**Mini crane for laying large wall blocks**

**Who and why**
- Masonry crews lay calcium silicate blocks too heavy to lift by hand.
- They need a small wheeled crane with a boom and a block gripper, which one mason can work while standing at the block.

**Load and reach**
- 200 kg out to 3.0 m from the slewing axis, 175 kg at 3.2 m.
- At 3.0 m: from blocks standing on the floor up to a wall top of 2.75 m.
- Takes blocks from a pallet and lays them all round, at varying distances, without being moved.

**Blocks**
- 600 mm high, 550 mm long, 150 to 240 mm thick, 144 kg at most.
- The mason turns the block by hand. Letting go must not shift a laid block.

**Site**
- Rolls on its own wheels through an opening 800 mm wide.
- Works within a floor area of 2.7 x 2.7 m.
- Levels itself where the floor under one support lies 100 mm low.
- 700 kg at most, without load.
- Supply: 400 V three-phase, 16 A. Rain, grit and mortar dust.

**Safety**
- Stability to EN 12999; every crane is proof-loaded at 125%.
- If power fails, the load stays up and can be set down.

**Business**
- 60 a year, at a middle price.
- Made by a small crane builder that welds, machines and assembles.
- No costly dedicated tooling. The longest weldments do not fit on the boring machine, so their bores are finished with clamp-on tools.

The designer's answer:

**A narrow machine with a long lever**

The doorway and the reach pull against each other. On a fixed base 767 mm wide, 200 kg at 3 m acts 2.62 m outside the edge: 524 kg m. Even 700 kg on the centre line resists with only 700 x 0.38 = 266 kg m, so a fixed base tips.

Four legs that fold along the chassis and swing out by 43 degrees solve this. The nearest tipping line, at the rear, is then 1.03 m from the slewing axis, and the feet cover 2.41 x 2.39 m over their pads. The boom and gripper add about 216 kg m to the load's 600, so the ring and column foot see 816 x 9.81 = 8.0 kN m.

Weight is useful if it lies low. The chassis floor is therefore 25 mm plate and doubles as ballast. With a 15 mm deck and 8 mm walls it forms a closed box that takes the legs' twist.

**Reaching the floor as well as the wall**

The shoulder pin stands 2,010 mm up and 430 mm behind the slewing axis. A one-piece boom would set blocks on the floor only near one radius. A telescopic boom with 840 mm of stroke and a short powered jib covers about 1.83 to 3.05 m at floor level. Higher up it could reach 3.28 m, but the load chart ends at 3.2 m.

The main tube is 150 x 180 mm and the inner tube 120 x 150 mm, both 4 mm S355. At the mouth, with 175 kg at 3.2 m, the inner tube sees 1,717 N x 1.64 m = 2.8 kN m from the load. On 88,600 mm3 that is 32 MPa. The tubes overlap by 485 mm between pad centres at full stroke. Acetal pads are shimmed to 0.3 mm of play a side; the lower one at the mouth carries about 9.1 kN on 5,100 mm2, or 1.8 MPa.

The column is a welded box of 5 mm plate. Just under the lift cylinder's lugs it sees about 8.2 kN m on 118,000 mm3, or 70 MPa.

**One pump or seven motors**

Lift, extension, jib and four legs need strong, slow, linear pushes. Electric screws would need seven motors and seven brakes. One 2.2 kW motor and pump serve all seven cylinders and the slew. At 6 L/min and 16 MPa the oil takes 1.6 kW, and the motor draws 4.6 A.

- **Lift.** The hardest case at floor level is 3 m out, with the rod's lever at 410 mm. Load and boom give about 9.5 kN m, so 23 kN; the 125% proof load makes it 27 kN. A 50 mm bore gives 25.5 kN at 13 MPa, too little. A 63 mm bore gives 40.5 kN. Its 36 mm rod, taken as the whole 1,491 mm strut, buckles at 77 kN.
- **Extension.** Pulling in, the 50 mm cylinder gives 16.3 kN at 13 MPa. Weight along the boom and pad friction need about 5 kN.
- **Jib.** 207 kg at 302 mm, on a shortest lever of 80 mm, needs 7.7 kN. The cylinder gives 25.5 kN. This is ample, but it shares its bore and fittings with the legs.
- **Legs.** With the load over one foot, that foot carries about 816 x 9.81 / 1.58 = 5.1 kN. The cylinder presses it down with 6.3 kN when level and 5.9 kN at full droop. At 6.3 kN the 60 x 80 x 4 mm leg bends at the cylinder's eye with 6,300 x 275 / 22,500 = 77 MPa.

A holding valve on each cylinder port shuts when the spools centre. The lift cylinder's lower valve has a release screw for setting the load down without power.

**Turning without end**

A slew with a stop would force the operator to unwind. A rotary union with slip ring passes oil and current up the axis instead. A bought ball ring carries the column on twelve M12 screws; the hardest pulled sees 4 x 8.0 / (12 x 0.232) = 11.5 kN.

The orbital motor is limited to 300 N m, and its 15-tooth pinion drives 90 teeth, so the column gets 1.8 kN m. A 1 degree slope needs 0.14 kN m, and reaching 8 deg/s in one second about 0.3 kN m, plus friction. A spring-applied brake holds it.

**A grip that needs no power**

A powered clamp needs hoses past the swivel and must hold when pressure fails. Here the block's own weight closes the jaws through a bell crank. At the 240 mm setting each rubber lining presses with 2.8 times the weight, so friction of 0.18 holds the block. At 150 mm the ratio falls to about 2.0 and friction must reach 0.25. The trade wants double, 0.50, which wet dust may not give: the crank's arms must be reworked to press harder over the same jaw travel, without cracking the block.

The crank hangs on a rocking crosshead, so opening does not push the laid block. Crossed pins let the load hang plumb, and a thrust bearing lets the mason turn it. A plunger holds the jaws open. Two pins set the fixed jaw in steps of 15 mm; the 3 mm webs between their holes see about 70 MPa in shear.

**Plate, brake and lathe**

At 60 a year, castings and press tools do not pay. Most structure is laser-cut S355 plate, welded. Each boom tube is two folded channels, as the nested sizes are not stock hollow sections. Bosses, pins and most cylinder parts are turned.

Welding moves bores, so pin holes are reamed afterwards through both cheeks in one pass, in clamp-on jigs. The turntable's ring seat is cut before the tall column goes on. Its welds can warp the seat, so the flatness must be checked against the ring maker's limit, and the seat refaced with a clamp-on tool if it fails. The jaw linings alone are moulded, in a simple two-plate mould.

Ring, slew motor, pump, valves, union, hose reel, wheels and electrical devices are bought. Two identical driver boards serve the leg and boom valves, so one spare fits both.

**Lines that must move**

Leg hoses leave through side windows and hang in bows for the swing. For a doorway, a rubber strap buttons them to the leg's bracket. Boom hoses climb the column and loop to the boom. The jib's twin hose comes off a spring reel under the main tube. Cranked steel pipes at the jib cylinder lead it below the boom's collar.

A radio receiver lets the mason stand at the block. Pressure, angle and length signals limit the load. The boom gets oil only after all legs are out, locked and bearing.

**Building and servicing it**

Leg valves and sensors go into the painted chassis, then the legs, power pack, cabinet and wheels. The ring and column follow, then main boom, lift cylinder, inner boom, extension cylinder and jib. Hoses are laid, the system is bled, and the gripper is hung for the proof test. A rear hatch reaches the leg valves. The lift and jib pins are greased through nipples.

**Check against the brief**

- **200 kg at 3.0 m, 175 kg at 3.2 m:** cylinder forces met; whole crane to be proof-loaded. That doesn't show how long the welds last: their fatigue must be worked out first.
- **Floor to 2.75 m at 3.0 m:** met. At the top, the block's top reaches 3.26 m. At floor level the reach with a block in the jaws is 3.05 m, and opening the jaws to their latch lowers the hook by 47 mm, which leaves 3.04 m. With 800 mm of stroke, and an inner tube 40 mm shorter, they would be 3.01 and only 2.995 m. If the harder crank doubles that drop, about 3.02 m remains. The 3.2 m is only available higher up.
- **All round, varying distance:** met on the floor from 2.0 to 3.0 m; closer in, the four feet are in the way. Lifting from a close-packed pallet is missed: each jaw needs 65 to 70 mm beside the block when open. The buyer must say how the blocks stand, or the jaws must become slimmer.
- **Blocks:** partly missed. All thicknesses from 150 to 240 mm fit: each setting takes 12 mm less to 11 mm more, and the settings lie 15 mm apart. At 30 mm apart, 161 to 168, 191 to 198 and 221 to 228 mm would fall between them. At the half steps the block hangs up to 7.5 mm off centre, 362 mm under its pin, and leans by 1.2 degrees. The double grip that the trade wants is missed: the crank's arm lengths, and the pressure that a block stands, have to be worked out. Grip on wet, dusty blocks to be tested, first at 150 mm.
- **Laid block undisturbed:** to be tested.
- **800 mm opening:** met by the rigid parts, 767 mm over the axle ends. The leg hoses' loose bows can stand out further, so the strap on each leg's bracket holds them against it, about 335 mm from the centre line; to be tested.
- **2.7 m square:** met, 2.41 x 2.39 m.
- **100 mm low floor:** provided for; levelling to be tested. A foot reaches 160 mm down. So that the operator need not level the crane leg by leg, a two-axis tilt sensor steers the leg valves: the low legs are pushed down until the crane stands within 0.3 degrees. A foot 100 mm low tilts it by 100 / 1,580, or 3.6 degrees, and the sensor reads up to 10. With two feet carrying, each takes 633 x 9.81 / 2 = 3.1 kN, and a leg presses with 5.9 kN at full droop.
- **700 kg:** first estimate 575 kg; adding up the pieces gives about 633 kg without oil. To be weighed.
- **16 A supply:** met, 4.6 A for the pump motor.
- **EN 12999:** to be tested. On the heavier figure it should tip at about 288 kg at 3 m and 250 kg at 3.2 m. The limit, 1.25 times the load plus a tenth of the boom's mass as reduced to its head, about 72 kg, is about 257 and 226 kg. A lighter crane would tip sooner and may need ballast.
- **Power failure:** provided for; to be tested.
- **Rain and dust:** seals, gaskets and drains provided; to be tested.
- **Tooling:** met, one simple mould and cheap cutting dies for gaskets.
- **Middle price:** not costed; parts and labour must be priced before release.

Four weak spots stay open. With the boom lowered the crane is still 2.18 m high on its wheels, too tall for many finished doorways: the buyer has yet to say how high the openings are, and lower ones need a shorter column. On its wheels the boom must point over the nose, or the crane rocks back. An angle sensor in the rotary union therefore keeps the legs down until the boom is within 10 degrees of the nose, where it keeps 98% of its pull forward; the crane's stability on ramps has to be worked out. The foot opposite the load goes light, so one foot signal may drop out at work. With two out, the load can only be brought in and set down, which the stability test must prove. The thick floor makes the chassis heavy to push: the force needed must be worked out and put to the buyer.

To the buyer: the model that follows does not have the harder grip yet, and that holds up its release.

design.py (build123d, millimetres) builds the pieces and their assembly, and ends with product, the parts list, where each made piece names the folder of its shop programs. Its other words: bodies: what moves as one, the first standing still; joins: how the copies of a body hold; joints: a tree, each at 0 in the pose drawn; stops: copies that meet at the end of a range; loops: pins that close a linkage; couples: gears, screws, belts and cables; cables: drawn only; order: each copy with the way it comes from, and how far; show: about six seconds of the product at work; carries: the load of its use; yearly: how many are made in a year; spec: the ratings, loads, sizes and flows of such a product; drives: what moves each axis; tools: tool points with their payload. Part 1 of 5:

FILE: design.py
"""Block-laying mini crane: a telescopic loader crane on a wheeled chassis with four hydraulic legs."""

import math
from collections import defaultdict, namedtuple

from build123d import *


# ---------------------------------------------------------------- Pose
NOSE_BEARING = 225
BOOM_BEARING = 252.7
BOOM_DROOP = 17.2
BLOCK_BEARING = 223
BOOM_OUT = 40
PAYLOAD_KG = 200  # out to 3 m; the moment limiter lowers it to 175 at 3.2 m, and lets it go no further

# ---------------------------------------------------------------- Fits and threads
PIN_PLAY = 0.08
END_PLAY = 0.5
PRESS = 0.07
WELD_GAP = 0.15
LOOSE = 1  # play of the pins on which the feet and the gripper swing
FORK_PLAY = 2  # between welded, painted faces
PITCH = {3: 0.5, 4: 0.7, 5: 0.8, 6: 1, 8: 1.25, 10: 1.5, 12: 1.75, 20: 2.5}
CLEAR = {3: 3.2, 4: 4.5, 5: 5.5, 6: 6.6, 8: 9, 10: 11, 12: 13.5}
FINE = 1.5  # pitch of rod ends, glands and cable glands
G14, G14_PITCH = 13.16, 1.337  # port thread G1/4, ISO 228
CLINCH_HOLE, STANDOFF_HOLE, STANDOFF_H = 6.4, 4.2, 10

# ---------------------------------------------------------------- Pins and bushes
PIN_D, PIN_THREAD, PIN_HEAD_H = 25, 20, 6
FORK_GAP, FORK_T = 63, 6  # every fork that takes a leg or a 50 mm cylinder, save the lugs on the leg itself
FORK_W = FORK_GAP + 2 * FORK_T
SMALL_PIN_D, SMALL_PIN_THREAD = 12, 10
NUT_H = {20: 24, 10: 11.4}
KEEPER_D, KEEPER_T, KEEPER_SCREW, KEEPER_DEPTH = 46, 8, 10, 20
SHOULDER_PIN_D, SHOULDER_SEAT, SHOULDER_BUSH_L = 35, 42, 45
NIPPLE_THREAD, NIPPLE_DEPTH = 6, 8
GREASE_HOLE, GREASE_Z = 3, -50  # a pin's cross hole, inside its bush
GREASE_DEPTH = PIN_HEAD_H - GREASE_Z + GREASE_HOLE

# ---------------------------------------------------------------- Chassis: x toward the nose, from the slew axis
FLOOR_Z, FLOOR_T = 150, 25  # on its feet the crane tips at no less than 1.25 x the load chart + 0.1 x the boom's head mass, EN 12999
DECK_TOP, DECK_T = 450, 15
FLOOR_TOP, DECK_Z = FLOOR_Z + FLOOR_T, DECK_TOP - DECK_T
WALL_T, WALL_Y, EDGE_Y = 8, 200, 212
TAIL_X, FRONT_X, NOSE_X = -188, 340, 835
RAIL_H = 40
SLING_EYES, SLING_HOLE, SLING_EAR_R = ((-222, 395), (872, 210)), 26, 30  # for hoisting and lashing
TOW_EYE_X, TOW_HOLE, TOW_EAR_R = 900, 40, 45  # takes a drawbar, and leads the mains inlet
HINGE_X, HINGE_Y = (310, -130), 270
SPLAY = 43  # of each leg from the chassis' length
DECK_EAR_R, FLOOR_EAR_R, WAIST_R = 65, 45, 40
WELL_D = 262  # hose way and access to the turntable's screws
DECK_SLOT = (314, -55, 180, 32)  # x, y, length, width
HOSE_WINDOW = (90, 330, 170, 70)  # x, z, length, height
TRIM_T, TRIM_FLANGE, TRIM_LIP = 1.5, 4, 0.8  # rubber on the edges that hoses pass
DRAIN_HOLE = 40  # under the tank's drain plug
HATCH_W, HATCH_H, HATCH_R, HATCH_RIM, HATCH_T = 310, 140, 60, 26, 2  # the wall round it carries the chassis' twist
HATCH_SCREWS = [(s * (HATCH_W + HATCH_RIM) / 2, z) for s in (1, -1) for z in (-70, 70)]
LEG_SWITCH_Z, LEG_SWITCH_THREAD, LEG_SWITCH_L, LEG_SWITCH_NOSE, SENSING_GAP = 300, 12, 60, 21, 2
AXLE_X, AXLE_D, JOURNAL_D = 20, 30, 25
WHEEL_D, WHEEL_W, WHEEL_Y = 250, 60, 315
AXLE_Z = FLOOR_Z - AXLE_D / 2
CASTOR_X, CASTOR_Y, CASTOR_HOLES, CASTOR_PLATE_T = 530, 135, (80, 60), 4
LEG_VALVE_X = 245
SPLITTER_AT, TILT_SENSOR_AT, SENSOR_HOLES = (90, 160), (90, -155), 60
SPLITTER_H, TILT_SENSOR_H, SOCKET_H = 24, 28, 14

# ---------------------------------------------------------------- Leg: x outward from the swing pin
SWING_WASHER_D, SWING_WASHER_T = 50, 2  # picked from 1 to 3 thick to suit the two weldments
SWING_GAP = SWING_WASHER_T + END_PLAY / 2
KNUCKLE_T, KNUCKLE_X = 20, (-30, 70)
LOCK_X, LOCK_D, LOCK_L, LOCK_SWITCH_Z = 46, 16, 62, 400  # the switch sees the pin once it is through the knuckle
BRACKET_WEB_X = 58
HOSE_STRAP, HOSE_STRAP_SCREWS, HOSE_STRAP_Z = (25, 165, 3), 140, 332  # on the bracket's outer cheek; holds the hoses' bows in for a doorway
LEG_PIVOT, LEG_RAM_FOOT = (190, 110), (115, 395)
BRACKET_CHEEK = [(-22, 186, 8), (52, 152, -26), (125, 100, 30), (*LEG_PIVOT, 42), (185, 290, -35), (*LEG_RAM_FOOT, 35), (-22, 422, 8)]
LEG_H, LEG_W, TUBE_WALL, TUBE_R = 80, 60, 4, 6
LEG_TAIL, FOOT_X, LEG_NOSE = 45, 1045, 38  # from the leg's pivot, the nose from the foot's pin
LEG_BOSS_D = 45
LEG_RAM_EYE = (770, 78)
LEG_LUG = [(730, 22, 8), (930, 22, 8), (934, 38, 6), (*LEG_RAM_EYE, 28)]
FOOT_D, FOOT_T, FOOT_EAR_R, FOOT_EAR_BASE = 165, 10, 25, 110
FOOT_DROP = 8  # a foot that leaves the ground falls so far in its slots, away from its switch
FOOT_SWITCH, FOOT_SWITCH_SCREWS = (40, 26, 21), 24  # inside the leg, over the foot's pin
GUARD_W, GUARD_T, GUARD_BACK, GUARD_FORE = 84, 4, 480, 36
GUARD_SCREWS, GUARD_THREAD, GUARD_SCREW_DEPTH = (-22, -44), 8, 9  # from the rod eye's pin
GUARD_HOLES, GUARD_HOLE_D = (-300, -380), 26

# ---------------------------------------------------------------- Slew: ball ring with 90 teeth, pinion with 15
MODULE, RING_TEETH, PINION_TEETH, SHIFT, BACKLASH = 4, 90, 15, 0.4, 0.3
SLEW_CENTRES, SLEW_MOTOR_ANGLE = MODULE * (RING_TEETH + PINION_TEETH) / 2, 80
SEAT_DEPTH, RING_H, RING_STEP = 1, 46, 12
RING_REGISTER, RACE_D, RING_BORE = 344, 276, 196
OUTER_PCD, INNER_PCD, RING_SCREWS, RING_COUNTERBORE = 312, 232, 12, 13
RING_Z = DECK_TOP - SEAT_DEPTH
TABLE_Z, TABLE_T = RING_Z + RING_STEP + RING_H - SEAT_DEPTH, 20
TABLE_TOP = TABLE_Z + TABLE_T
TABLE_R, LOBE_R, TABLE_HOLE = 198, 68, 100
TABLE_DRAIN, TABLE_DRAIN_ANGLE = (150, 12), 25  # two notches past the rotary union's flange let the rain out of the column
SKIRT_T, SKIRT_H, SKIRT_Z = 2, 60, 459
GUARD_FLOOR_R, GUARD_FLOOR_FROM, GUARD_FLOOR_LAND = 186, 120, 3  # shuts the guard under the pinion, where it overhangs the deck
PINION_Z, PINION_W = 461, 40
MOTOR_SPIGOT, MOTOR_BOLTS, MOTOR_FLANGE_T = 82.55, 106.4, 14  # SAE A two-bolt flange
MOTOR_SHAFT, KEY_W, KEY_TO = 25, 8, 15.8  # key DIN 6885
SLEW_MPA, SLEW_FLOW = 10.5, 1.6  # the motor's own relief valves hold it to 300 N m, its valve to so many L/min
UNION_D, UNION_Z, UNION_CORE_D, UNION_SLIP_RING_H = 90, (365, 495), 50, 85  # rotary union on the slew axis
UNION_FLANGE_D, UNION_FLANGE_T, UNION_PCD, UNION_HEAD_D = 130, 10, 114, 70
STAY_Z, STAY_T, STAY_W, STAY_TIP, UNION_LUG_W, UNION_LUG_R = 412, 8, 26, 68, 10, 85  # keeps its housing from turning

# ---------------------------------------------------------------- Column: x toward the load, z from the floor
SHOULDER = (-430, 2010)
COLUMN_W, COLUMN_T, COLUMN_BASE, COLUMN_HEAD_R = 140, 5, 85, 55
WEB_INSET, WEB_SHORT = 8, 30
COLUMN_WINDOW = (-40, 660, 140, 70)  # x, z, length, width
SHOULDER_BOSS_D, SHOULDER_BOSS_L = 70, 148
LIFT_FOOT = (120, 850)
LIFT_GAP, LIFT_LUG_T, LIFT_LUG_R, LIFT_LUG_Z = 78, 12, 36, (720, 900)
LIFT_PAD = (260, 120, 15)  # takes the lugs' load out to the column's sides
CARRIER_X, CARRIER_T = -140, 6
CARRIER = [(70, 780), (180, 780), (195, 755, 8), (355, 755, 8), (355, 985, 8), (195, 985), (150, 1030, 8), (70, 1030)]
BOOM_VALVE_AT = (112, 905)  # y, z

# ---------------------------------------------------------------- Boom: x along it from the shoulder pin, z square to it
BOOM_H, BOOM_W, BOOM_X, BOOM_Z = 180, 150, (70, 2070), 120
BOOM_TOP, BOOM_BOTTOM = BOOM_Z + BOOM_H / 2, BOOM_Z - BOOM_H / 2
BOOM_BEND_R, INNER_SEAM = 8, 30  # each tube is two folded channels; the seams lie in its sides, welded on a copper backing and ground flush
BOOM_CORNER_R = BOOM_BEND_R + TUBE_WALL
BOOM_CHEEK_T, BOOM_RING_T = 8, 14
BOOM_CHEEK = [(0, 0, 58), (330, 62, 20), (330, 170, 20), (135, 232, -36), (55, 240, 14), (-18, 160, 25)]
TAIL_PLATE_T = 5
TAIL_DRAIN = 16  # a notch in the tail plate's lower edge lets the rain out of the raised boom
BOOM_SENSOR, BOOM_SENSOR_Z, BOOM_SENSOR_SCREWS, BOOM_SENSOR_FOOT = (96, 76, 48), 38, 116, 4  # on the tail plate, between the cheeks
DRAW_WIRE, DRAW_WIRE_HOLE, DRAW_WIRE_HOOK = (36, 64), 5, 10  # y and z from the tube's axis; it hooks into the inner tube
LIFT_EYE = (490, -32)
SADDLE_L, SADDLE_W, SADDLE_T, SADDLE_LUG = 300, 126, 12, (-85, 110)
COLLAR_X, COLLAR_T, COLLAR_RIM, COLLAR_PLAY, COLLAR_LAND, COLLAR_CLEAR = 2050, 12, 20, 0.8, 30, 4
INNER_H, INNER_W, INNER_X, INNER_MITRE = 150, 120, (680, 2555), 105  # rear end, and the tip of the top wall; the underside is so much shorter
INNER_TOP = BOOM_Z + INNER_H / 2
PAD_L, PAD_W, PAD_T, PAD_X, PAD_SCREWS = 54, 106, 9.7, 2020, 80  # the pads bear beside the tubes' corners
PUCK_D, PUCK_PEG, PUCK_X = 104, 24, 735
SHIM_T, INSERT_D, INSERT_L = 1, 7, 7  # shims are picked to suit the two tubes, for 0.3 of play a side
TELE_Y, TELE_Z, TELE_EYE_X = -50, 254, 2175
TELE_PLATE_L, TELE_PLATE_W, TELE_PLATE_T, TELE_LUG_R = 140, 88, 8, 28
HOSE_GUARD_X, HOSE_GUARD_L, HOSE_GUARD_Z, HOSE_GUARD_T = 1680, 290, 192, 3
REEL_X, REEL_D, REEL_W, REEL_DROP, REEL_SCREWS = 1545, 300, 80, 160, (90, 104)
REEL_PAD = (130, 130, 10)

# ---------------------------------------------------------------- Jib: axes as the boom's, from the elbow pin
ELBOW = (2600, 205)
ELBOW_LUG_Y, ELBOW_LUG_T, ELBOW_LUG_R, ELBOW_LUG_BACK = 36, 12, 38, 2400
ELBOW_BOSS_D, ELBOW_BOSS_L = 50, 122
JIB_GAP, JIB_T, JIB_W = 124, 8, 140
JIB_EYE, JIB_TIP = (60, -86), (295, -67)
JIB_HEEL_R, JIB_TIP_R = 35, 22
JIB_BELLY = [(-25, -130, 28), (2, -190, 28), (122, -147, 32)]
JIB_TOE_X, JIB_TOE_ANGLE, JIB_NOSE_GAP, JIB_BEND_R = 92, 15, 44, 20
JIB_BACK_X, JIB_BACK_T = (46, 268), 5
JIB_RAM_FOOT = (2178, 104)  # in the inner tube
STUB_D, STUB_L = 40, (JIB_GAP - FORK_GAP) / 2
JIB_HOSE_SLOT = (2310, 340, 44)  # in its underside, open to the mitre: x, length, width
HANDLE_AT, HANDLE_LEAN, HANDLE_SPAN, HANDLE_FOOT = (22, -88), 20, 140, 14

# ---------------------------------------------------------------- Gripper: x toward the moving jaw, z from the block's top
BLOCK_L, BLOCK_T, BLOCK_H = 550, 240, 600  # wall thickness 240, DIN 20000-402
TONGUE_X, TONGUE_W, TONGUE_H = 65, 36, 12
PITCH_PIN_Z, ROLL_PIN_Z, HANG_Z = 151, 112, 62
LINK_T, LINK_R, LINK_TOP = 20, 14, 13
CLEVIS_D, CLEVIS_Z, CLEVIS_BASE, CLEVIS_TOP = 40, 74.5, 22, 126
HUB_D, HUB_W, HUB_Z, HUB_ROOF = 44, 44, (49, 74), 9
THRUST_ID, THRUST_OD, THRUST_H = 15, 28, 9  # thrust ball bearing 51102
STEM_HEAD, STEM_HEAD_H, STEM_THREAD, STEM_THREAD_L, STEM_NECK_L = 26, 6, 12, 21, 9
SET_SCREW, SET_SCREW_L, SET_SCREW_Z = 5, 12, 6  # stands in the stem's neck, so that the thread cannot back out
BAR_H, BAR_T, BAR_GAP, BAR_BACK, BAR_NOSE_R = 46, 6, 62, -220, 18  # latched open and empty, the gripper hangs level
LEVER_T, LEVER_GAP, LEVER_END_R, LEVER_EYE_R, LEVER_SPACER_D = 8, 45, 14, 12, 18
LEVER_W = LEVER_GAP + 2 * LEVER_T
JAW_PIVOT, JAW_T, JAW_BOSS_D = (162, 3), 20, 26
LEVER_KNEE, LEVER_HOLLOW, LEVER_TOE = (160, 27, 26), (136, 0, -10), (155, -80)
JAW_OPEN, JAW_SHUT = 16, 14  # the lever's swing each way from a block of the set thickness: 11 more to 12 less
STOP_R, STOP_ANGLE = 30, 100  # the stop pin, from the jaw's pivot
FIXED_JAW_AT, JAW_PITCH, JAW_HOLES = (-190, 25), 30, 6  # set for 240, 210, 180 or 150, and by the half steps for 225, 195 or 165
HANG_HOLES = [(JAW_PITCH / 2 * k, HANG_Z) for k in range(JAW_HOLES - 2)]  # over the block's middle at each whole step
SHOE_W, SHOE_T, SHOE_Z, SHOE_LIP, SHOE_RAMP, SHOE_RAMP_ANGLE, SHOE_BOSS_D = 64, 12, -53, 4, 14, 30, 25
LINING_H, LINING_T, LINING_SUNK, LINING_R, LINING_BEVEL, LINING_SQUEEZE = 40, 8, 3.5, 6, 30, 0.5
LINING_W = SHOE_W - 2 * SHOE_LIP
JAW_FACE = BLOCK_T / 2 + LINING_T - LINING_SUNK - LINING_SQUEEZE + SHOE_T
JAW_TIP = SHOE_Z - LINING_H / 2 - SHOE_LIP - SHOE_RAMP
LATCH_THREAD, LATCH_PIN, LATCH_STROKE, LATCH_R, LATCH_ANGLE = 12, 5, 6, 50, 144  # from the jaw's pivot

# ---------------------------------------------------------------- Cylinders: z along the axis
Series = namedtuple("Series", "name bore rod outer thread pin seat bush eye_r eye_t base reach")
SMALL = Series("50", 50, 30, 60, 54, PIN_D, 32, LEG_W - FORK_PLAY, 32, 36, 40, 56)
LARGE = Series("63", 63, 36, 75, 68, 30, 38, 75, 36, 46, 48, 60)
Ram = namedtuple("Ram", "name series stroke bare")  # bare: rod that shows when it is shut
LEG_RAM, LIFT_RAM = Ram("Leg", SMALL, 345, 10), Ram("Lift", LARGE, 620, 30)  # a foot reaches 160 below level ground
TELE_RAM, JIB_RAM = Ram("Tele", SMALL, 840, 7), Ram("Jib", SMALL, 135, 15)
SPIGOT_L, PISTON_L, PISTON_NOSE, PISTON_SEAL = 8, 50, 20, (31, 39)
PISTON_PLAY, GUIDE_RINGS, GUIDE_W, GUIDE_T, GUIDE_SLIT, SEAT_STEP = 0.6, (23, 42), 5.6, 1.55, 2, 1
GLAND_IN, GLAND_OUT, GLAND_THREAD_L, GLAND_NOSE = 45, 10, 15, 13
O_RING, O_GROOVE, ROD_SEAL, WIPER, SEAL_DEPTH = 2.5, (-28, -24.6), (-19, -12), (3, 8), 4
WIPER_MOUTH = 5.5  # over the rod, ISO 6195 type A
BARREL_THREAD_L, RELIEF = 16, 3
ROD_THREAD, ROD_STUD_L, RUNNING = 20, 24, 0.1
PORT_Z, PORT_HOLE, PORT_D, PORT_H, PORT_TAP_DEPTH = (22, 39), 10, 22, 22, 14  # PORT_Z: from the barrel's two ends
PORT_STUD_L = 12  # G1/4 stud end, ISO 1179
WRENCH_HOLE, WRENCH_DEPTH = 5, 6
HOLDER_W, NIPPLE_UP, NIPPLE_OUT = 32, 14, 36  # a holding valve, and its hose tail
PILOT_D, PILOT_Y, PILOT_Z = 5, 11, 4  # the two pilot hoses between a cylinder's holding valves
PRESSURE_SENSOR_L = 45

# ---------------------------------------------------------------- Power pack
WORKING_MPA, RELIEF_MPA, PUMP_FLOW = 13, 16, 100000  # flow in mm3 a second: 6 L/min
TANK_X, TANK_L, TANK_W, TANK_T, TANK_TOP = 528, 260, 340, 3, 430
SKID_L, SKID_W, SKID_T, SKID_SCREWS = 280, 30, 12, (200, 230)
RIM_OUT, RIM_IN, RIM_T, LID_T = 20, 10, 8, 6
GASKET_T, GASKET_SQUEEZE = 2.5, 0.5
LID_L, LID_W = TANK_L + 2 * RIM_OUT, TANK_W + 2 * RIM_OUT
LID_TOP = TANK_TOP + RIM_T + GASKET_T - GASKET_SQUEEZE + LID_T
LID_SCREWS = [(i * (LID_L - RIM_OUT) / 2, j * (LID_W - RIM_OUT) / 2) for i in (-1, 0, 1) for j in (-1, 0, 1) if j or i > 0]
PUMP_AT, PUMP_HOLE, PUMP_SCREWS, PUMP_H = (-36, 55), 90, 56, 75  # from the lid's middle
B14_D, B14_SPIGOT, B14_PCD, BELL_H = 140, 95, 115, 80  # IEC 90 flange B14
PUMP_MOTOR_D, PUMP_MOTOR_H = 175, 262
RELIEF_AT, RELIEF_SCREWS, RELIEF_H, RELIEF_HOLE, SELECTOR_H = (-60, -112), 50, 54, 20, 80
RELIEF_PIPE_Y, RELIEF_PIPE_D, RELIEF_PIPE_L = -21, 10, 190  # returns under the oil's level
FILTER_AT, FILTER_HOLE, FILTER_SCREWS = (62, -50), 62, 88
FILLER_AT, FILLER_THREAD = (95, 130), 24
VALVE_L, VALVE_W, VALVE_H, VALVE_SCREWS, VALVE_PITCH, VALVE_ROWS, VALVE_TAIL = 230, 64, 70, 204, 48, 14, 22
VALVE_SECTIONS, VALVE_INLET_X = [VALVE_PITCH * (k - 1.5) for k in range(4)], -2.5 * VALVE_PITCH
COIL_D, COIL_HOLE = 38, 41  # the boom's coils stand out behind their carrier, the legs' toward the hatch

# ---------------------------------------------------------------- Electrical boxes: x across, y up, z out of the back wall
Case = namedtuple("Case", "w h d board")
CABINET, CONTROL_BOX = Case(350, 276, 135, (-70, -68)), Case(160, 226, 118, (0, 28))
CASE_T, CASE_LIP, CASE_LAND, CASE_EAVE, END_LIP = 2, 20, 3, 8, 14
FOAM_T, COVER_GAP = 3, 2  # the covers' gaskets, free and squeezed
CABINET_X, CONTROL_BOX_AT = 690, (273, 870)
CABINET_FEET, BOX_SCREWS = 240, [(0, -100), (0, 104)]
BOARD_L, BOARD_W, BOARD_T, BOARD_R = 130, 100, 1.6, 3
BOARD_HOLES = [(x, y) for x in (-60, 0, 60) for y in (-45, 45)]
RAIL_Y, RAIL_L, RAIL_SCREWS = 62, 300, 286  # top-hat rail 35 x 7.5, EN 60715
BUTTON_HOLE, GLAND_THREAD, INLET_HOLE = 22.5, 16, 50  # IEC 60947 panel hole
CABINET_GLANDS, CABINET_BUTTON = [(x, 119) for x in (-135, -100, -65, -30, 55, 85)], (125, 98)
INLET_AT, ISOLATOR_AT, INLET_SCREWS = (95, -78), (20, -78), 72
BOX_GLANDS, BOX_BUTTON, BOX_AERIAL, AERIAL_THREAD = [(x, 80) for x in (-30, 7, 44)], (35, 80), (-50, 70), 8
RECEIVER_AT, RECEIVER_SCREWS = (0, -68), 90
EARTH_STUD, COVER_STUD = (145, -40), (140, -10)
EARTH_SCREW, EARTH_HOLE = (150, 32), 20  # in the chassis, reached through the cabinet's floor
BOARD_PLUGS = {"supply": (-42, 38), "stop": (-16, 38), "link": (32, 38), "pack": (-46, -36), "coils": (-21, -36), "radio": (12, -36), "sensors": (36, -36)}

# ---------------------------------------------------------------- Hoses: compact DN6, SAE 100R17, 21 MPa, of a make that bends to a radius of 40
HOSE_D, HOSE_PITCH, CLAMP_H, CLAMP_W, CLAMP_SCREWS, CLAMP_PLATE_T = 12, 16, 24, 24, 76, 8
COLUMN_CLAMPS, COLUMN_LANE, BOOM_CLAMPS = (800, 1150), 52, (440, 660)  # up the front web, and back from it; along the boom
PIPE_D, PIPE_WALL, PIPE_SEAT = 12, 1.5, 10  # steel pipe EN 10305-4, in cutting-ring fittings 12 L, ISO 8434-1
PIPE_SHORT, PIPE_SLANT, PIPE_LONG, PIPE_ANGLE, PIPE_R = 32, 55, 60, 45, 30  # the reel pipes' straights and bends
PIPE_NUT, HOSE_END_L = 22, 30
SLEEVE_D, SLEEVE_L, SLEEVE_AT = 36, 515, (205, -70, 930)  # burst sleeve on the lift cylinder's long hose

# ---------------------------------------------------------------- Frames
CHASSIS = Rot(0, 0, NOSE_BEARING)
TURRET = Rot(0, 0, BOOM_BEARING)
BOOM = TURRET * Pos(SHOULDER[0], 0, SHOULDER[1]) * Rot(0, BOOM_DROOP, 0)
JIB = BOOM * Pos(ELBOW[0], 0, ELBOW[1])
TIP = (JIB * Pos(JIB_TIP[0], 0, JIB_TIP[1])).position
HOOK = Pos(TIP) * Pos(0, 0, -PITCH_PIN_Z) * TURRET
GRIPPER = Pos(TIP) * Pos(0, 0, -PITCH_PIN_Z) * Rot(0, 0, BLOCK_BEARING)
CORNERS = {  # swing pin's x and y, the leg's bearing, and the way it swings out
    "front left": (HINGE_X[0], HINGE_Y, SPLAY, 1),
    "front right": (HINGE_X[0], -HINGE_Y, -SPLAY, -1),
    "rear left": (HINGE_X[1], HINGE_Y, 180 - SPLAY, -1),
    "rear right": (HINGE_X[1], -HINGE_Y, 180 + SPLAY, 1),
}
UPRIGHT = (Align.CENTER, Align.CENTER, Align.MIN)
HANGING = (Align.CENTER, Align.CENTER, Align.MAX)


def polar(r, angle, centre=(0, 0)):
    return centre[0] + r * math.cos(math.radians(angle)), centre[1] + r * math.sin(math.radians(angle))


def ring_of(diameter, count, start=0):
    return [polar(diameter / 2, start + 360 * k / count) for k in range(count)]


def grid_of(across, along, centre=(0, 0)):
    return [(centre[0] + i * across / 2, centre[1] + j * along / 2) for i in ((-1, 1) if across else (0,)) for j in ((-1, 1) if along else (0,))]


def tangent(a, b):
    """The straight from circle a to circle b, each (x, y, r), with the metal on its left."""
    heading = math.degrees(math.atan2(b[1] - a[1], b[0] - a[0]) - math.acos((a[2] - b[2]) / math.dist(a[:2], b[:2])))
    return polar(a[2], heading, a), polar(b[2], heading, b)


def belt(circles):
    """The face inside a belt laid anticlockwise round circles (x, y, r): r < 0 is a hollow, r = 0 a corner."""
    runs = [tangent(a, b) for a, b in zip(circles, circles[1:] + circles[:1])]
    with BuildSketch() as sketch:
        with BuildLine():
            for k, (start, end) in enumerate(runs):
                Line(start, end)
                if circles[k][2]:
                    TangentArc(runs[k - 1][1], start, tangent=Vector(runs[k - 1][1]) - Vector(runs[k - 1][0]))
        make_face()
    return sketch.sketch


def outline(corners):
    """The face through corners (x, y) or (x, y, radius)."""
    with BuildSketch() as sketch:
        Polygon(*[c[:2] for c in corners], align=None)
        for corner in corners:
            if len(corner) > 2:
                fillet(sketch.vertices().sort_by_distance((*corner[:2], 0))[0], corner[2])
    return sketch.sketch


def pierce(places, diameter):
    """Round holes in the sketch that is open."""
    with Locations(*places):
        Circle(diameter / 2, mode=Mode.SUBTRACT)


def turned(section):
    """A half section (radius, z), revolved about Z."""
    with BuildPart() as part:
        with BuildSketch(Plane.XZ):
            add(outline(section))
        revolve(axis=Axis.Z)
    return part.part


def drilled_depth(d, depth, pitch=None):
    """How deep the tap drill goes under a thread of that depth."""
    return depth + 3 * (pitch or PITCH[d])


def tapped(d, depth, pitch=None):
    """What a blind tapped hole takes away, from z = 0 down."""
    core, deep = (d - (pitch or PITCH[d])) / 2, drilled_depth(d, depth, pitch)
    return turned([(0, 0), (d / 2, 0), (d / 2, -depth), (core, -depth), (core, -deep), (0, -deep - 0.6 * core)])


def drilled(d, depth):
    """What a drill takes away, from z = 0 down to its full diameter's depth."""
    return turned([(0, 0), (d / 2, 0), (d / 2, -depth), (0, -depth - 0.3 * d)])


def sleeve_section(outer, inner, length, edge, lead=0.5):
    r, b = outer / 2, inner / 2
    return [(b + lead, 0), (r - edge, 0), (r, edge), (r, length - edge), (r - edge, length), (b + lead, length), (b, length - lead), (b, lead)]


def box_tube(width, height, start, end):
    """Rectangular hollow section along X, EN 10210."""
    with BuildPart() as part:
        with BuildSketch(Plane.YZ.offset(start)):
            RectangleRounded(width, height, TUBE_R)
            RectangleRounded(width - 2 * TUBE_WALL, height - 2 * TUBE_WALL, TUBE_R - TUBE_WALL, mode=Mode.SUBTRACT)
        extrude(amount=end - start)
    return part.part


class Fold:
    """A sheet with parallel bends across its x: straights and (angle, inside radius) in turn. A positive angle folds up."""

    def __init__(self, t, straights, bends, start=0.0):
        self.t, self.straights, self.bends = t, straights, bends
        self.k = [0.38 if r <= t else 0.43 if r <= 3 * t else 0.5 for _, r in bends]
        self.arcs = [math.radians(abs(a)) * (r + k * t) for (a, r), k in zip(bends, self.k)]
        self.starts, self.frames, self.axes = [start], [Location()], []
        for straight, (angle, r), arc in zip(straights, bends, self.arcs):
            x, z = self.starts[-1] + straight, t + r if angle > 0 else -r
            self.axes.append(Axis((x, 0, z), (0, -math.copysign(1, angle), 0)))
            self.frames.append(self.frames[-1] * Pos(x, 0, z) * Rot(0, -angle, 0) * Pos(-x - arc, 0, -z))
            self.starts.append(x + arc)
        self.length = self.starts[-1] + straights[-1] - start

    def across(self, flat, x):
        """The sheet's section at x."""
        box = (flat & Pos(x + 5e-7, 0) * Rectangle(1e-3, 6000)).bounding_box()
        return Plane.YZ.offset(x) * Pos(box.center().Y, self.t / 2) * Rectangle(box.size.Y, self.t)

    def solid(self, flat):
        legs = [frame * extrude(flat & Pos(x + s / 2, 0) * Rectangle(s, 6000), self.t, dir=(0, 0, 1)) for frame, x, s in zip(self.frames, self.starts, self.straights)]
        for frame, axis, arc, (angle, _) in zip(self.frames, self.axes, self.arcs, self.bends):
            cuts = [(Pos(-arc * f, 0, 0) * self.across(flat, axis.position.X + arc * f)).rotate(axis, abs(angle) * f) for f in (0, 0.5, 1)]
            legs.append(frame * (revolve(cuts[0], axis, abs(angle)) if abs(cuts[0].area - cuts[2].area) < 0.01 else loft(cuts)))
        return legs[0].fuse(*legs[1:], tol=1e-3).clean()


def folded(fold, flat):
    solid = fold.solid(flat)
    with BuildPart() as part:
        add(solid)
    return part.part


def gear_face(teeth, shift, phase=0.0):
    """Involute spur teeth of 20 degrees, the first one on +x."""
    alpha, pitch_r = math.radians(20), MODULE * teeth / 2
    base, tip, root = pitch_r * math.cos(alpha), pitch_r + MODULE * (1 + shift), pitch_r - MODULE * (1.25 - shift)
    involute = lambda r: math.tan(a := math.acos(min(base / r, 1))) - a
    half = lambda r: math.degrees((math.pi * MODULE / 2 + 2 * shift * MODULE * math.tan(alpha) - BACKLASH / 2) / (2 * pitch_r) + involute(pitch_r) - involute(r))
    low, step = max(base, root), 360 / teeth
    radii = [low + (tip - low) * f for f in ((0, 0.5, 1) if teeth > 40 else (0, 0.06, 0.2, 0.45, 0.7, 1))]
    with BuildSketch() as sketch:
        with BuildLine():
            for mid in (phase + step * k for k in range(teeth)):
                for side in (-1, 1):
                    flank = [polar(r, mid + side * half(r)) for r in radii]
                    ThreePointArc(*flank) if len(flank) == 3 else Spline(*flank)
                    if low > root:
                        Line(polar(root, mid + side * half(low)), flank[0])
                ThreePointArc(*[polar(tip, mid + side * half(tip)) for side in (-1, 0, 1)])
                ThreePointArc(polar(root, mid + half(low)), polar(root, mid + step / 2), polar(root, mid + step - half(low)))
        make_face()
    return sketch.sketch


# ================================================================ Pins and bushes
def pin_head(d):
    """Diameter of a pin's head, and the width over its two spanner flats."""
    return (d + 10, d + 5) if d > SMALL_PIN_D else (d + 8, d + 5)


def pin_stud(thread):
    """Length of a pin's threaded end, and of its relief."""
    return round(NUT_H[thread] + 2), 2 * PITCH[thread]


def pin_section(d, grip, thread=None, play=PIN_PLAY):
    """The head stands on z = 0. With a thread a nut seats on its shoulder; without, a keeper is screwed to its end."""
    r, head, end = (d - play) / 2, pin_head(d)[0] / 2, -grip - END_PLAY
    section = [(0, PIN_HEAD_H), (head - 1, PIN_HEAD_H), (head, PIN_HEAD_H - 1), (head, 0), (r, 0), (r, end + 0.5), (r - 0.5, end)]
    if not thread:
        return section + [(0, end)]
    (stud, relief), major, neck = pin_stud(thread), thread / 2, thread / 2 - 0.7 * PITCH[thread]
    return section + [(neck, end), (neck, end - relief), (major, end - relief), (major, end - stud + major - neck), (neck, end - stud), (0, end - stud)]


def pin(d, grip, thread=None, play=PIN_PLAY):
    head, flats = pin_head(d)
    with BuildPart() as part:
        add(turned(pin_section(d, grip, thread, play)))
        with Locations(*grid_of(flats + head, 0)):
            Box(head, head, PIN_HEAD_H, align=UPRIGHT, mode=Mode.SUBTRACT)
        if not thread:
            with Locations(Pos(0, 0, -grip - END_PLAY) * Rot(180, 0, 0)):
                add(tapped(KEEPER_SCREW, KEEPER_DEPTH), mode=Mode.SUBTRACT)
    return part.part


PINS = {  # diameter, grip, thread, play
    "Fork pin": (PIN_D, FORK_W, PIN_THREAD, PIN_PLAY),
    "Leg eye pin": (PIN_D, LEG_W + 2 * WELD_GAP + 2 * FORK_T, PIN_THREAD, PIN_PLAY),
    "Swing pin": (PIN_D, DECK_TOP - FLOOR_Z, PIN_THREAD, 2 * PIN_PLAY),
    "Jib pin": (PIN_D, JIB_W, PIN_THREAD, PIN_PLAY),
    "Jib cylinder pin": (PIN_D, JIB_GAP, PIN_THREAD, PIN_PLAY),
    "Lift pin": (LARGE.pin, LIFT_GAP + 2 * LIFT_LUG_T, None, PIN_PLAY),
    "Shoulder pin": (SHOULDER_PIN_D, BOOM_W + 2 * BOOM_CHEEK_T + 2 * BOOM_RING_T, None, PIN_PLAY),
    "Tip pin": (SMALL_PIN_D, JIB_NOSE_GAP + 2 * JIB_T, SMALL_PIN_THREAD, PIN_PLAY),
    "Clevis pin": (SMALL_PIN_D, CLEVIS_D, SMALL_PIN_THREAD, PIN_PLAY),
    "Jaw pin": (SMALL_PIN_D, BAR_GAP + 2 * BAR_T, SMALL_PIN_THREAD, PIN_PLAY),
    "Shoe pin": (SMALL_PIN_D, LEVER_W, SMALL_PIN_THREAD, PIN_PLAY),
}
SLEEVES = {  # outside, bore, length; a bush's bore closes to its size as it is pressed in
    "Bush 25": (SMALL.seat + PRESS, SMALL.pin + PRESS, SMALL.bush),
    "Bush 30": (LARGE.seat + PRESS, LARGE.pin + PRESS, LARGE.bush),
    "Bush 35": (SHOULDER_SEAT + PRESS, SHOULDER_PIN_D + PRESS, SHOULDER_BUSH_L),
    "Leg boss": (LEG_BOSS_D - WELD_GAP, SMALL.seat, LEG_W),
    "Shoulder boss": (SHOULDER_BOSS_D - 2 * WELD_GAP, SHOULDER_SEAT, SHOULDER_BOSS_L),
    "Shoulder ring": (SHOULDER_BOSS_D - 2 * WELD_GAP, SHOULDER_PIN_D, BOOM_RING_T),
    "Elbow boss": (ELBOW_BOSS_D - 2 * WELD_GAP, SMALL.seat, ELBOW_BOSS_L),
    "Stub boss": (STUB_D - WELD_GAP, PIN_D, STUB_L),
    "Jaw boss": (JAW_BOSS_D - 2 * WELD_GAP, SMALL_PIN_D, BAR_GAP),
    "Shoe boss": (SHOE_BOSS_D, SMALL_PIN_D + LOOSE, LEVER_GAP - END_PLAY),
    "Lever spacer": (LEVER_SPACER_D, SMALL_PIN_D + 0.2, LEVER_GAP),
}


GREASED = ("Lift pin", "Jib pin", "Jib cylinder pin")  # those that work at every block; the legs' pins are greased when fitted


def make_pin(name):
    with BuildPart() as part:
        add(pin(*PINS[name]))
        if name in GREASED:
            with Locations((0, 0, PIN_HEAD_H)):
                add(tapped(NIPPLE_THREAD, NIPPLE_DEPTH), mode=Mode.SUBTRACT)
                add(drilled(NIPPLE_THREAD - PITCH[NIPPLE_THREAD], GREASE_DEPTH), mode=Mode.SUBTRACT)
            with Locations((0, 0, GREASE_Z)):
                Cylinder(GREASE_HOLE / 2, 2 * PINS[name][0], rotation=(90, 0, 0), mode=Mode.SUBTRACT)
    return part.part


def section_of(name):
    """The leg's boss ends flush with the tube, so its weld lies in a bevel."""
    return sleeve_section(*SLEEVES[name], 3 if name == "Leg boss" else 1)


def make_sleeve(name):
    return turned(section_of(name))


def make_greased_boss(name):
    """A boss whose nipple feeds the gap between its two bushes."""
    outer, bore, length = SLEEVES[name]
    with BuildPart() as part:
        add(make_sleeve(name))
        with BuildSketch(Plane.YZ):
            with Locations((0, length / 2)):
                Circle(NIPPLE_THREAD / 2)
        extrude(amount=outer, mode=Mode.SUBTRACT)
    return part.part


KEEPER_SINK = 2.24 * KEEPER_SCREW / 2  # ISO 10642 head
KEEPER_SECTION = [
    (CLEAR[KEEPER_SCREW] / 2, 0), (KEEPER_D / 2, 0), (KEEPER_D / 2, KEEPER_T - 1), (KEEPER_D / 2 - 1, KEEPER_T),
    (KEEPER_SINK, KEEPER_T), (CLEAR[KEEPER_SCREW] / 2, KEEPER_T - KEEPER_SINK + CLEAR[KEEPER_SCREW] / 2),
]


def make_keeper():
    return turned(KEEPER_SECTION)


# ================================================================ Chassis
def waisted(ear_r):
    """Ears and hollows along the chassis' left side, from the nose back."""
    y = EDGE_Y + WAIST_R
    return [(HINGE_X[0], HINGE_Y, ear_r), (HINGE_X[0] - ear_r - WAIST_R - 5, y, -WAIST_R), (HINGE_X[1] + ear_r + WAIST_R + 5, y, -WAIST_R), (HINGE_X[1], HINGE_Y, ear_r)]


def both_sides(left):
    return left + [(x, -y, r) for x, y, r in reversed(left)]


CHEEK_CORNER = round(polar(KNUCKLE_X[0], SPLAY)[0] + polar(FORK_W / 2, SPLAY)[1], 1)  # the corner that a spread bracket turns to the side wall
LEG_SWITCH_X = {x: x + math.copysign(CHEEK_CORNER, x) for x in HINGE_X}  # each switch faces that corner
LOCK_HOLES = [polar(LOCK_X, bearing - out * swing, (x, y)) for x, y, bearing, out in CORNERS.values() for swing in (0, SPLAY)]
SWING_HOLES = [corner[:2] for corner in CORNERS.values()]
CASTORS = grid_of(0, 2 * CASTOR_Y, (CASTOR_X, 0))
CABINET_SCREWS = grid_of(0, CABINET_FEET, (CABINET_X + CABINET.d / 2, 0))
EARTH_POINT = (CABINET_X + EARTH_SCREW[1], EARTH_SCREW[0])


def flat_deck():
    with BuildSketch() as sketch:
        add(belt(both_sides(waisted(DECK_EAR_R))))
        Circle(WELL_D / 2, mode=Mode.SUBTRACT)
        pierce(SWING_HOLES, PIN_D)
        pierce(LOCK_HOLES, LOCK_D + END_PLAY)
        pierce(ring_of(OUTER_PCD, RING_SCREWS), 12)
        with Locations(DECK_SLOT[:2]):
            SlotOverall(*DECK_SLOT[2:], rotation=90, mode=Mode.SUBTRACT)
    return sketch.sketch


def make_deck():
    with BuildPart() as part:
        extrude(flat_deck(), DECK_T)
        with Locations((0, 0, DECK_T)):  # seat and pilot of the slewing ring
            Cylinder((RING_REGISTER + 0.2) / 2, SEAT_DEPTH, align=HANGING, mode=Mode.SUBTRACT)
    return part.part


def make_floor():
    nose = [(NOSE_X + WAIST_R, TOW_EAR_R + WAIST_R + 5, -WAIST_R), (NOSE_X - 20, EDGE_Y - 20, 20), (HINGE_X[0] + FLOOR_EAR_R + WAIST_R + 5, EDGE_Y + WAIST_R, -WAIST_R)]
    with BuildPart() as part:
        with BuildSketch():
            add(belt([(TOW_EYE_X, 0, TOW_EAR_R)] + both_sides(nose + waisted(FLOOR_EAR_R) + [(TAIL_X + 8, WALL_Y, 18)])))
            pierce([(TOW_EYE_X, 0)], TOW_HOLE)
            Circle(WELL_D / 2, mode=Mode.SUBTRACT)
            pierce([(TANK_X, 0)], DRAIN_HOLE)
            pierce([EARTH_POINT], 6)
            pierce(SWING_HOLES, PIN_D)
            pierce([hole for castor in CASTORS for hole in grid_of(*CASTOR_HOLES, castor)], 8)
            pierce(grid_of(*SKID_SCREWS, (TANK_X, 0)) + grid_of(0, VALVE_SCREWS, (LEG_VALVE_X, 0)), CLEAR[8])
            pierce(grid_of(SENSOR_HOLES, 0, SPLITTER_AT) + grid_of(SENSOR_HOLES, 0, TILT_SENSOR_AT) + CABINET_SCREWS, 5.5)
        extrude(amount=FLOOR_T)
    return part.part


def make_side_wall():
    rail, (tail, nose), r = FLOOR_TOP + RAIL_H, SLING_EYES, SLING_EAR_R
    with BuildPart() as part:
        with BuildSketch():
            add(belt([(TAIL_X, FLOOR_TOP, 0), (NOSE_X - 20, FLOOR_TOP, 0), (*nose, r), (NOSE_X - 150, rail + 30, -30), (FRONT_X + 40, rail + 30, -30),
                      (FRONT_X + 10, DECK_Z, 0), (TAIL_X, DECK_Z, 0), (*tail, r), (TAIL_X - 30, tail[1] - 80, -30)]))
            with Locations(HOSE_WINDOW[:2]):
                SlotOverall(*HOSE_WINDOW[2:], mode=Mode.SUBTRACT)
            pierce([(x, LEG_SWITCH_Z) for x in LEG_SWITCH_X.values()], LEG_SWITCH_THREAD)
            pierce(SLING_EYES, SLING_HOLE)
        extrude(amount=WALL_T)
    return part.part


def make_front_wall():
    with BuildPart() as part:
        with BuildSketch():
            Rectangle(2 * (WALL_Y - WALL_T), DECK_Z - FLOOR_TOP)
        extrude(amount=WALL_T)
    return part.part


def make_rear_wall():
    with BuildPart() as part:
        with BuildSketch():
            Rectangle(2 * (WALL_Y - WALL_T), DECK_Z - FLOOR_TOP)
            RectangleRounded(HATCH_W, HATCH_H, HATCH_R, mode=Mode.SUBTRACT)
            pierce(HATCH_SCREWS, 6)
        extrude(amount=WALL_T)
    return part.part


def make_union_stay():
    """Reaches from the rear wall toward the slew axis; the rotary union's lug lies in its fork."""
    root = TAIL_X + WEB_INSET + WALL_T
    with BuildPart() as part:
        with BuildSketch():
            add(outline([(root, -STAY_W / 2), (-STAY_TIP, -STAY_W / 2, 3), (-STAY_TIP, STAY_W / 2, 3), (root, STAY_W / 2)]))
            RectangleRounded(2 * (UNION_LUG_R + 5), UNION_LUG_W + LOOSE, 2, mode=Mode.SUBTRACT)
        extrude(amount=STAY_T)
    return part.part


def make_hatch():
    with BuildPart() as part:
        with BuildSketch():
            RectangleRounded(HATCH_W + 2 * HATCH_RIM, HATCH_H + 2 * HATCH_RIM, 15)
            pierce(HATCH_SCREWS, CLEAR[6])
        extrude(amount=HATCH_T)
    return part.part


AXLE_END = WHEEL_Y + WHEEL_W + END_PLAY
AXLE_HALF = [(AXLE_D / 2, WHEEL_Y - END_PLAY), (JOURNAL_D / 2 - PIN_PLAY / 2, WHEEL_Y - END_PLAY), (JOURNAL_D / 2 - PIN_PLAY / 2, AXLE_END - 1), (JOURNAL_D / 2 - 1, AXLE_END), (0, AXLE_END)]
AXLE_SECTION = [(r, -z) for r, z in reversed(AXLE_HALF)] + AXLE_HALF


def make_axle():
    with BuildPart() as part:
        add(turned(AXLE_SECTION))
        with Locations(Pos(0, 0, AXLE_END), Pos(0, 0, -AXLE_END) * Rot(180, 0, 0)):
            add(tapped(KEEPER_SCREW, KEEPER_DEPTH), mode=Mode.SUBTRACT)
    return part.part


# ================================================================ Legs
KNUCKLE_Z = (FLOOR_TOP + SWING_GAP, DECK_Z - SWING_GAP - KNUCKLE_T)


def make_knuckle():
    with BuildPart() as part:
        with BuildSketch():
            with Locations((sum(KNUCKLE_X) / 2, 0)):
                RectangleRounded(KNUCKLE_X[1] - KNUCKLE_X[0], FORK_GAP, 2)
            pierce([(0, 0)], PIN_D)
            pierce([(LOCK_X, 0)], LOCK_D + END_PLAY)
        extrude(amount=KNUCKLE_T)
    return part.part


def make_bracket_cheek():
    with BuildPart() as part:
        with BuildSketch():
            add(belt(BRACKET_CHEEK))
            pierce([LEG_PIVOT, LEG_RAM_FOOT], PIN_D)
            pierce([(LOCK_X, LOCK_SWITCH_Z)], LEG_SWITCH_THREAD)
            pierce(grid_of(0, HOSE_STRAP_SCREWS, (0, HOSE_STRAP_Z)), 6)
        extrude(amount=FORK_T)
    return part.part


def make_bracket_web():
    with BuildPart() as part:
        with BuildSketch():
            Rectangle(FORK_GAP, KNUCKLE_Z[1] - KNUCKLE_Z[0] - KNUCKLE_T)
        extrude(amount=FORK_T)
    return part.part


def make_swing_washer():
    with BuildPart() as part:
        with BuildSketch():
            Circle(SWING_WASHER_D / 2)
            Circle((PIN_D + END_PLAY) / 2, mode=Mode.SUBTRACT)
        extrude(amount=SWING_WASHER_T)
    return part.part


LOCK_PIN_SECTION = [(0, -LOCK_L), (LOCK_D / 2 - 2, -LOCK_L), (LOCK_D / 2, 4 - LOCK_L), (LOCK_D / 2, 0), (12, 0), (12, 4), (7, 4), (7, 16), (12, 16), (12, 22), (10, 24), (0, 24)]


def make_lock_pin():
    return turned(LOCK_PIN_SECTION)


FOOT_SWITCH_HOLES = grid_of(FOOT_SWITCH_SCREWS, 0, (FOOT_X, 0))


def make_leg_tube():
    with BuildPart() as part:
        add(box_tube(LEG_W, LEG_H, -LEG_TAIL, FOOT_X + LEG_NOSE))
        with BuildSketch(Plane.XZ):
            Circle(LEG_BOSS_D / 2)
            with Locations((FOOT_X, -FOOT_DROP / 2)):
                SlotCenterToCenter(FOOT_DROP, PIN_D + LOOSE, rotation=90)
        extrude(amount=LEG_W, both=True, mode=Mode.SUBTRACT)
        with Locations(*[(x, y, LEG_H / 2) for x, y in FOOT_SWITCH_HOLES]):
            Hole(CLEAR[5] / 2, TUBE_WALL + 1)
    return part.part


def make_leg_lug():
    with BuildPart() as part:
        with BuildSketch():
            add(belt(LEG_LUG))
            pierce([LEG_RAM_EYE], PIN_D)
        extrude(amount=FORK_T)
    return part.part


def make_foot_pad():
    with BuildPart() as part:
        with BuildSketch():
            Circle(FOOT_D / 2)
        extrude(amount=FOOT_T)
    return part.part


def make_foot_ear():
    low = FOOT_T - LEG_PIVOT[1]
    with BuildPart() as part:
        with BuildSketch():
            add(belt([(-FOOT_EAR_BASE / 2, low, 0), (FOOT_EAR_BASE / 2, low, 0), (FOOT_EAR_R + 30, low + 45, -28), (0, 0, FOOT_EAR_R), (-FOOT_EAR_R - 30, low + 45, -28)]))
            pierce([(0, 0)], PIN_D)
        extrude(amount=FORK_T)
    return part.part


def make_cylinder_guard():
    with BuildPart() as part:
        with BuildSketch():
            with Locations(((GUARD_FORE - GUARD_BACK) / 2, 0)):
                RectangleRounded(GUARD_BACK + GUARD_FORE, GUARD_W, 34)
            pierce([(x, 0) for x in GUARD_SCREWS], CLEAR[GUARD_THREAD])
            pierce([(x, 0) for x in GUARD_HOLES], GUARD_HOLE_D)
        extrude(amount=GUARD_T)
    return part.part


# ================================================================ Slew and column
MOTOR_AT = polar(SLEW_CENTRES, SLEW_MOTOR_ANGLE)
MOTOR_SCREWS = [polar(MOTOR_BOLTS / 2, SLEW_MOTOR_ANGLE + side * 90, MOTOR_AT) for side in (1, -1)]
TABLE_SCREWS = ring_of(INNER_PCD, RING_SCREWS, 15)
UNION_SCREWS = ring_of(UNION_PCD, 4, 45)
KEY_HOLE = (0, -OUTER_PCD / 2)  # a key reaches each of the outer ring's screws in turn


def flat_turntable():
    with BuildSketch() as sketch:
        add(belt([(0, 0, TABLE_R), (*MOTOR_AT, LOBE_R)]))
        Circle(TABLE_HOLE / 2, mode=Mode.SUBTRACT)
        SlotOverall(*TABLE_DRAIN, rotation=TABLE_DRAIN_ANGLE, mode=Mode.SUBTRACT)
        pierce([MOTOR_AT], MOTOR_SPIGOT)
        pierce(TABLE_SCREWS + MOTOR_SCREWS, 12)
        pierce([KEY_HOLE], CLEAR[12])
        pierce(UNION_SCREWS, 6)
    return sketch.sketch


def make_turntable():
    with BuildPart() as part:
        extrude(flat_turntable(), TABLE_T)
        Cylinder((RACE_D + 0.1) / 2, SEAT_DEPTH, align=UPRIGHT, mode=Mode.SUBTRACT)  # seat and pilot of the inner ring
    return part.part


SKIRT_RUN = tangent((*MOTOR_AT, LOBE_R + WELD_GAP + SKIRT_T), (0, 0, TABLE_R + WELD_GAP + SKIRT_T))
SKIRT_STRAIGHT, SKIRT_LOBE = math.dist(*SKIRT_RUN), 2 * math.degrees(math.acos((TABLE_R - LOBE_R) / SLEW_CENTRES))
SKIRT_HALF = (SKIRT_STRAIGHT - WELD_GAP) / 2
SKIRT = Fold(SKIRT_T, [SKIRT_HALF, SKIRT_STRAIGHT, SKIRT_HALF], [(360 - SKIRT_LOBE, TABLE_R + WELD_GAP), (SKIRT_LOBE, LOBE_R + WELD_GAP)], WELD_GAP / 2)


def flat_strip(fold, width):
    """A plain blank as long as the fold."""
    with BuildSketch() as sketch:
        with Locations((fold.starts[0] + fold.length / 2, 0)):
            Rectangle(fold.length, width)
    return sketch.sketch


def make_gear_guard():
    return folded(SKIRT, flat_strip(SKIRT, SKIRT_H))

def make_guard_floor():
    """Its x points to the pinion; the pinion's keeper turns in the notch."""
    rim = WELD_GAP + SKIRT_T + GUARD_FLOOR_LAND
    with BuildPart() as part:
        with BuildSketch():
            add(belt([(0, 0, TABLE_R + rim), (SLEW_CENTRES, 0, LOBE_R + rim)]))
            split(bisect_by=Plane.YZ.offset(GUARD_FLOOR_FROM))
            Circle(GUARD_FLOOR_R, mode=Mode.SUBTRACT)
            with Locations((SLEW_CENTRES - KEEPER_D / 2, 0)):
                SlotOverall(2 * KEEPER_D + 6, KEEPER_D + 6, mode=Mode.SUBTRACT)
        extrude(amount=SKIRT_T)
    return part.part


def make_pinion():
    with BuildPart() as part:
        extrude(gear_face(PINION_TEETH, SHIFT), PINION_W, dir=(0, 0, 1))
        with BuildSketch():
            Circle(MOTOR_SHAFT / 2)
            Rectangle(KEY_TO, KEY_W, align=(Align.MIN, Align.CENTER))
        extrude(amount=PINION_W, mode=Mode.SUBTRACT)
    return part.part


COLUMN_SIDE = [(-COLUMN_BASE, TABLE_TOP, 0), (COLUMN_BASE, TABLE_TOP, 0), (*SHOULDER, COLUMN_HEAD_R)]


def web_line(front):
    """A web's outer face in the column's side view: its foot, its lean from +x, and its length."""
    a, b = tangent(*COLUMN_SIDE[1:]) if front else tangent(COLUMN_SIDE[2], COLUMN_SIDE[0])[::-1]
    lean = math.degrees(math.atan2(b[1] - a[1], b[0] - a[0]))
    inset = (-1 if front else 1) * WEB_INSET / math.sin(math.radians(lean))
    return (a[0] + inset, a[1]), lean, round(math.dist(a, b) - WEB_SHORT)


COLUMN_FRONT = Pos(*web_line(True)[0]) * Rot(0, 0, web_line(True)[1])


def flat_column_side(window):
    with BuildSketch() as sketch:
        add(belt(COLUMN_SIDE))
        pierce([SHOULDER], SHOULDER_BOSS_D)
        if window:
            with Locations(COLUMN_WINDOW[:2]):
                SlotOverall(*COLUMN_WINDOW[2:], rotation=web_line(True)[1], mode=Mode.SUBTRACT)
    return sketch.sketch


def make_column_side(window):
    with BuildPart() as part:
        extrude(flat_column_side(window), COLUMN_T)
    return part.part


def make_column_web(front):
    with BuildPart() as part:
        with BuildSketch():
            Rectangle(web_line(front)[2], COLUMN_W - 2 * COLUMN_T, align=(Align.MIN, Align.CENTER))
        extrude(amount=COLUMN_T)
    return part.part


LIFT_LUG_SPAN = [(z - TABLE_TOP) / math.sin(math.radians(web_line(True)[1])) for z in LIFT_LUG_Z]  # along the front web


def make_lift_foot_pad():
    with BuildPart() as part:
        with BuildSketch():
            RectangleRounded(*LIFT_PAD[:2], 20)
        extrude(amount=LIFT_PAD[2])
    return part.part


def make_lift_foot_lug():
    low, high = [tuple((COLUMN_FRONT * Pos(along, -LIFT_PAD[2])).position)[:2] for along in LIFT_LUG_SPAN]
    with BuildPart() as part:
        with BuildSketch():
            add(belt([(*low, 0), (*LIFT_FOOT, LIFT_LUG_R), (*high, 0)]))
            pierce([LIFT_FOOT], LARGE.pin)
        extrude(amount=LIFT_LUG_T)
    return part.part


def make_valve_carrier():
    with BuildPart() as part:
        with BuildSketch():
            add(outline(CARRIER))
            pierce(grid_of(0, VALVE_SCREWS, BOOM_VALVE_AT), CLEAR[8])
            pierce([(BOOM_VALVE_AT[0], BOOM_VALVE_AT[1] + along) for along in VALVE_SECTIONS], COIL_HOLE)
            pierce([(CONTROL_BOX_AT[0] + x, CONTROL_BOX_AT[1] + y) for x, y in BOX_SCREWS], 6)
        extrude(amount=CARRIER_T)
    return part.part


# ================================================================ Boom
def tube_walls(height, width):
    """The outer faces of a boom tube, each with z outward: top, left, bottom, right."""
    return [Rot(-turn, 0, 0) * Pos(0, 0, (height if turn % 180 == 0 else width) / 2) for turn in (0, 90, 180, 270)]


def channel(width, depth):
    """One half of a boom tube: side, back, side. The tube runs along the flat's y."""
    side = depth - BOOM_CORNER_R
    return Fold(TUBE_WALL, [side, width - 2 * BOOM_CORNER_R, side], [(90, BOOM_BEND_R)] * 2)


def on_sides(fold, from_seam, along):
    """The same place on both sides of a channel, in its flat."""
    return [(from_seam, along), (fold.length - from_seam, along)]


MAIN_HALF, INNER_LOWER, INNER_UPPER = channel(BOOM_W, BOOM_H / 2), channel(INNER_W, INNER_H / 2 + INNER_SEAM), channel(INNER_W, INNER_H / 2 - INNER_SEAM)
PUCK_HOLES = [wall * Pos(PUCK_X, 0) for wall in tube_walls(INNER_H, INNER_W)]


def flat_main_tube():
    with BuildSketch() as sketch:
        with Locations((0, BOOM_X[0])):
            Rectangle(MAIN_HALF.length, BOOM_X[1] - BOOM_X[0], align=Align.MIN)
        pierce(grid_of(PAD_SCREWS, 0, (MAIN_HALF.length / 2, PAD_X)) + on_sides(MAIN_HALF, PAD_SCREWS / 2, PAD_X), CLEAR[6])
    return sketch.sketch


def make_main_tube():
    """The upper and the lower half are alike."""
    return folded(MAIN_HALF, flat_main_tube())


def mitred(fold, tip):
    """A channel of the inner tube, with the hole for a pad's peg in its back, which ends at tip."""
    at_seam = INNER_X[1] - INNER_MITRE * INNER_UPPER.straights[0] / (INNER_H - 2 * BOOM_CORNER_R)
    with BuildSketch() as sketch:
        add(outline(on_sides(fold, 0, INNER_X[0]) + [(fold.length, at_seam), *on_sides(fold, fold.straights[0], tip)[::-1], (0, at_seam)]))
        pierce([(fold.length / 2, PUCK_X)], PUCK_PEG)
    return sketch.sketch


def flat_inner_tube():
    with BuildSketch() as sketch:
        add(mitred(INNER_LOWER, INNER_X[1] - INNER_MITRE))
        pierce(on_sides(INNER_LOWER, INNER_SEAM, PUCK_X), PUCK_PEG)
        pierce(on_sides(INNER_LOWER, INNER_SEAM + BOOM_Z - JIB_RAM_FOOT[1], JIB_RAM_FOOT[0]), STUB_D)
        with Locations((INNER_LOWER.length / 2, JIB_HOSE_SLOT[0])):
            SlotOverall(*JIB_HOSE_SLOT[1:], rotation=90, mode=Mode.SUBTRACT)
    return sketch.sketch


def make_inner_tube():
    return folded(INNER_LOWER, flat_inner_tube())


def flat_inner_tube_top():
    with BuildSketch() as sketch:
        add(mitred(INNER_UPPER, INNER_X[1]))
        pierce([(INNER_UPPER.length / 2 + DRAW_WIRE[0], INNER_X[0] + DRAW_WIRE_HOOK)], DRAW_WIRE_HOLE)
    return sketch.sketch


def make_inner_tube_top():
    return folded(INNER_UPPER, flat_inner_tube_top())


def make_boom_cheek():
    with BuildPart() as part:
        with BuildSketch():
            add(belt(BOOM_CHEEK))
            pierce([(0, 0)], SHOULDER_PIN_D)
        extrude(amount=BOOM_CHEEK_T)
    return part.part
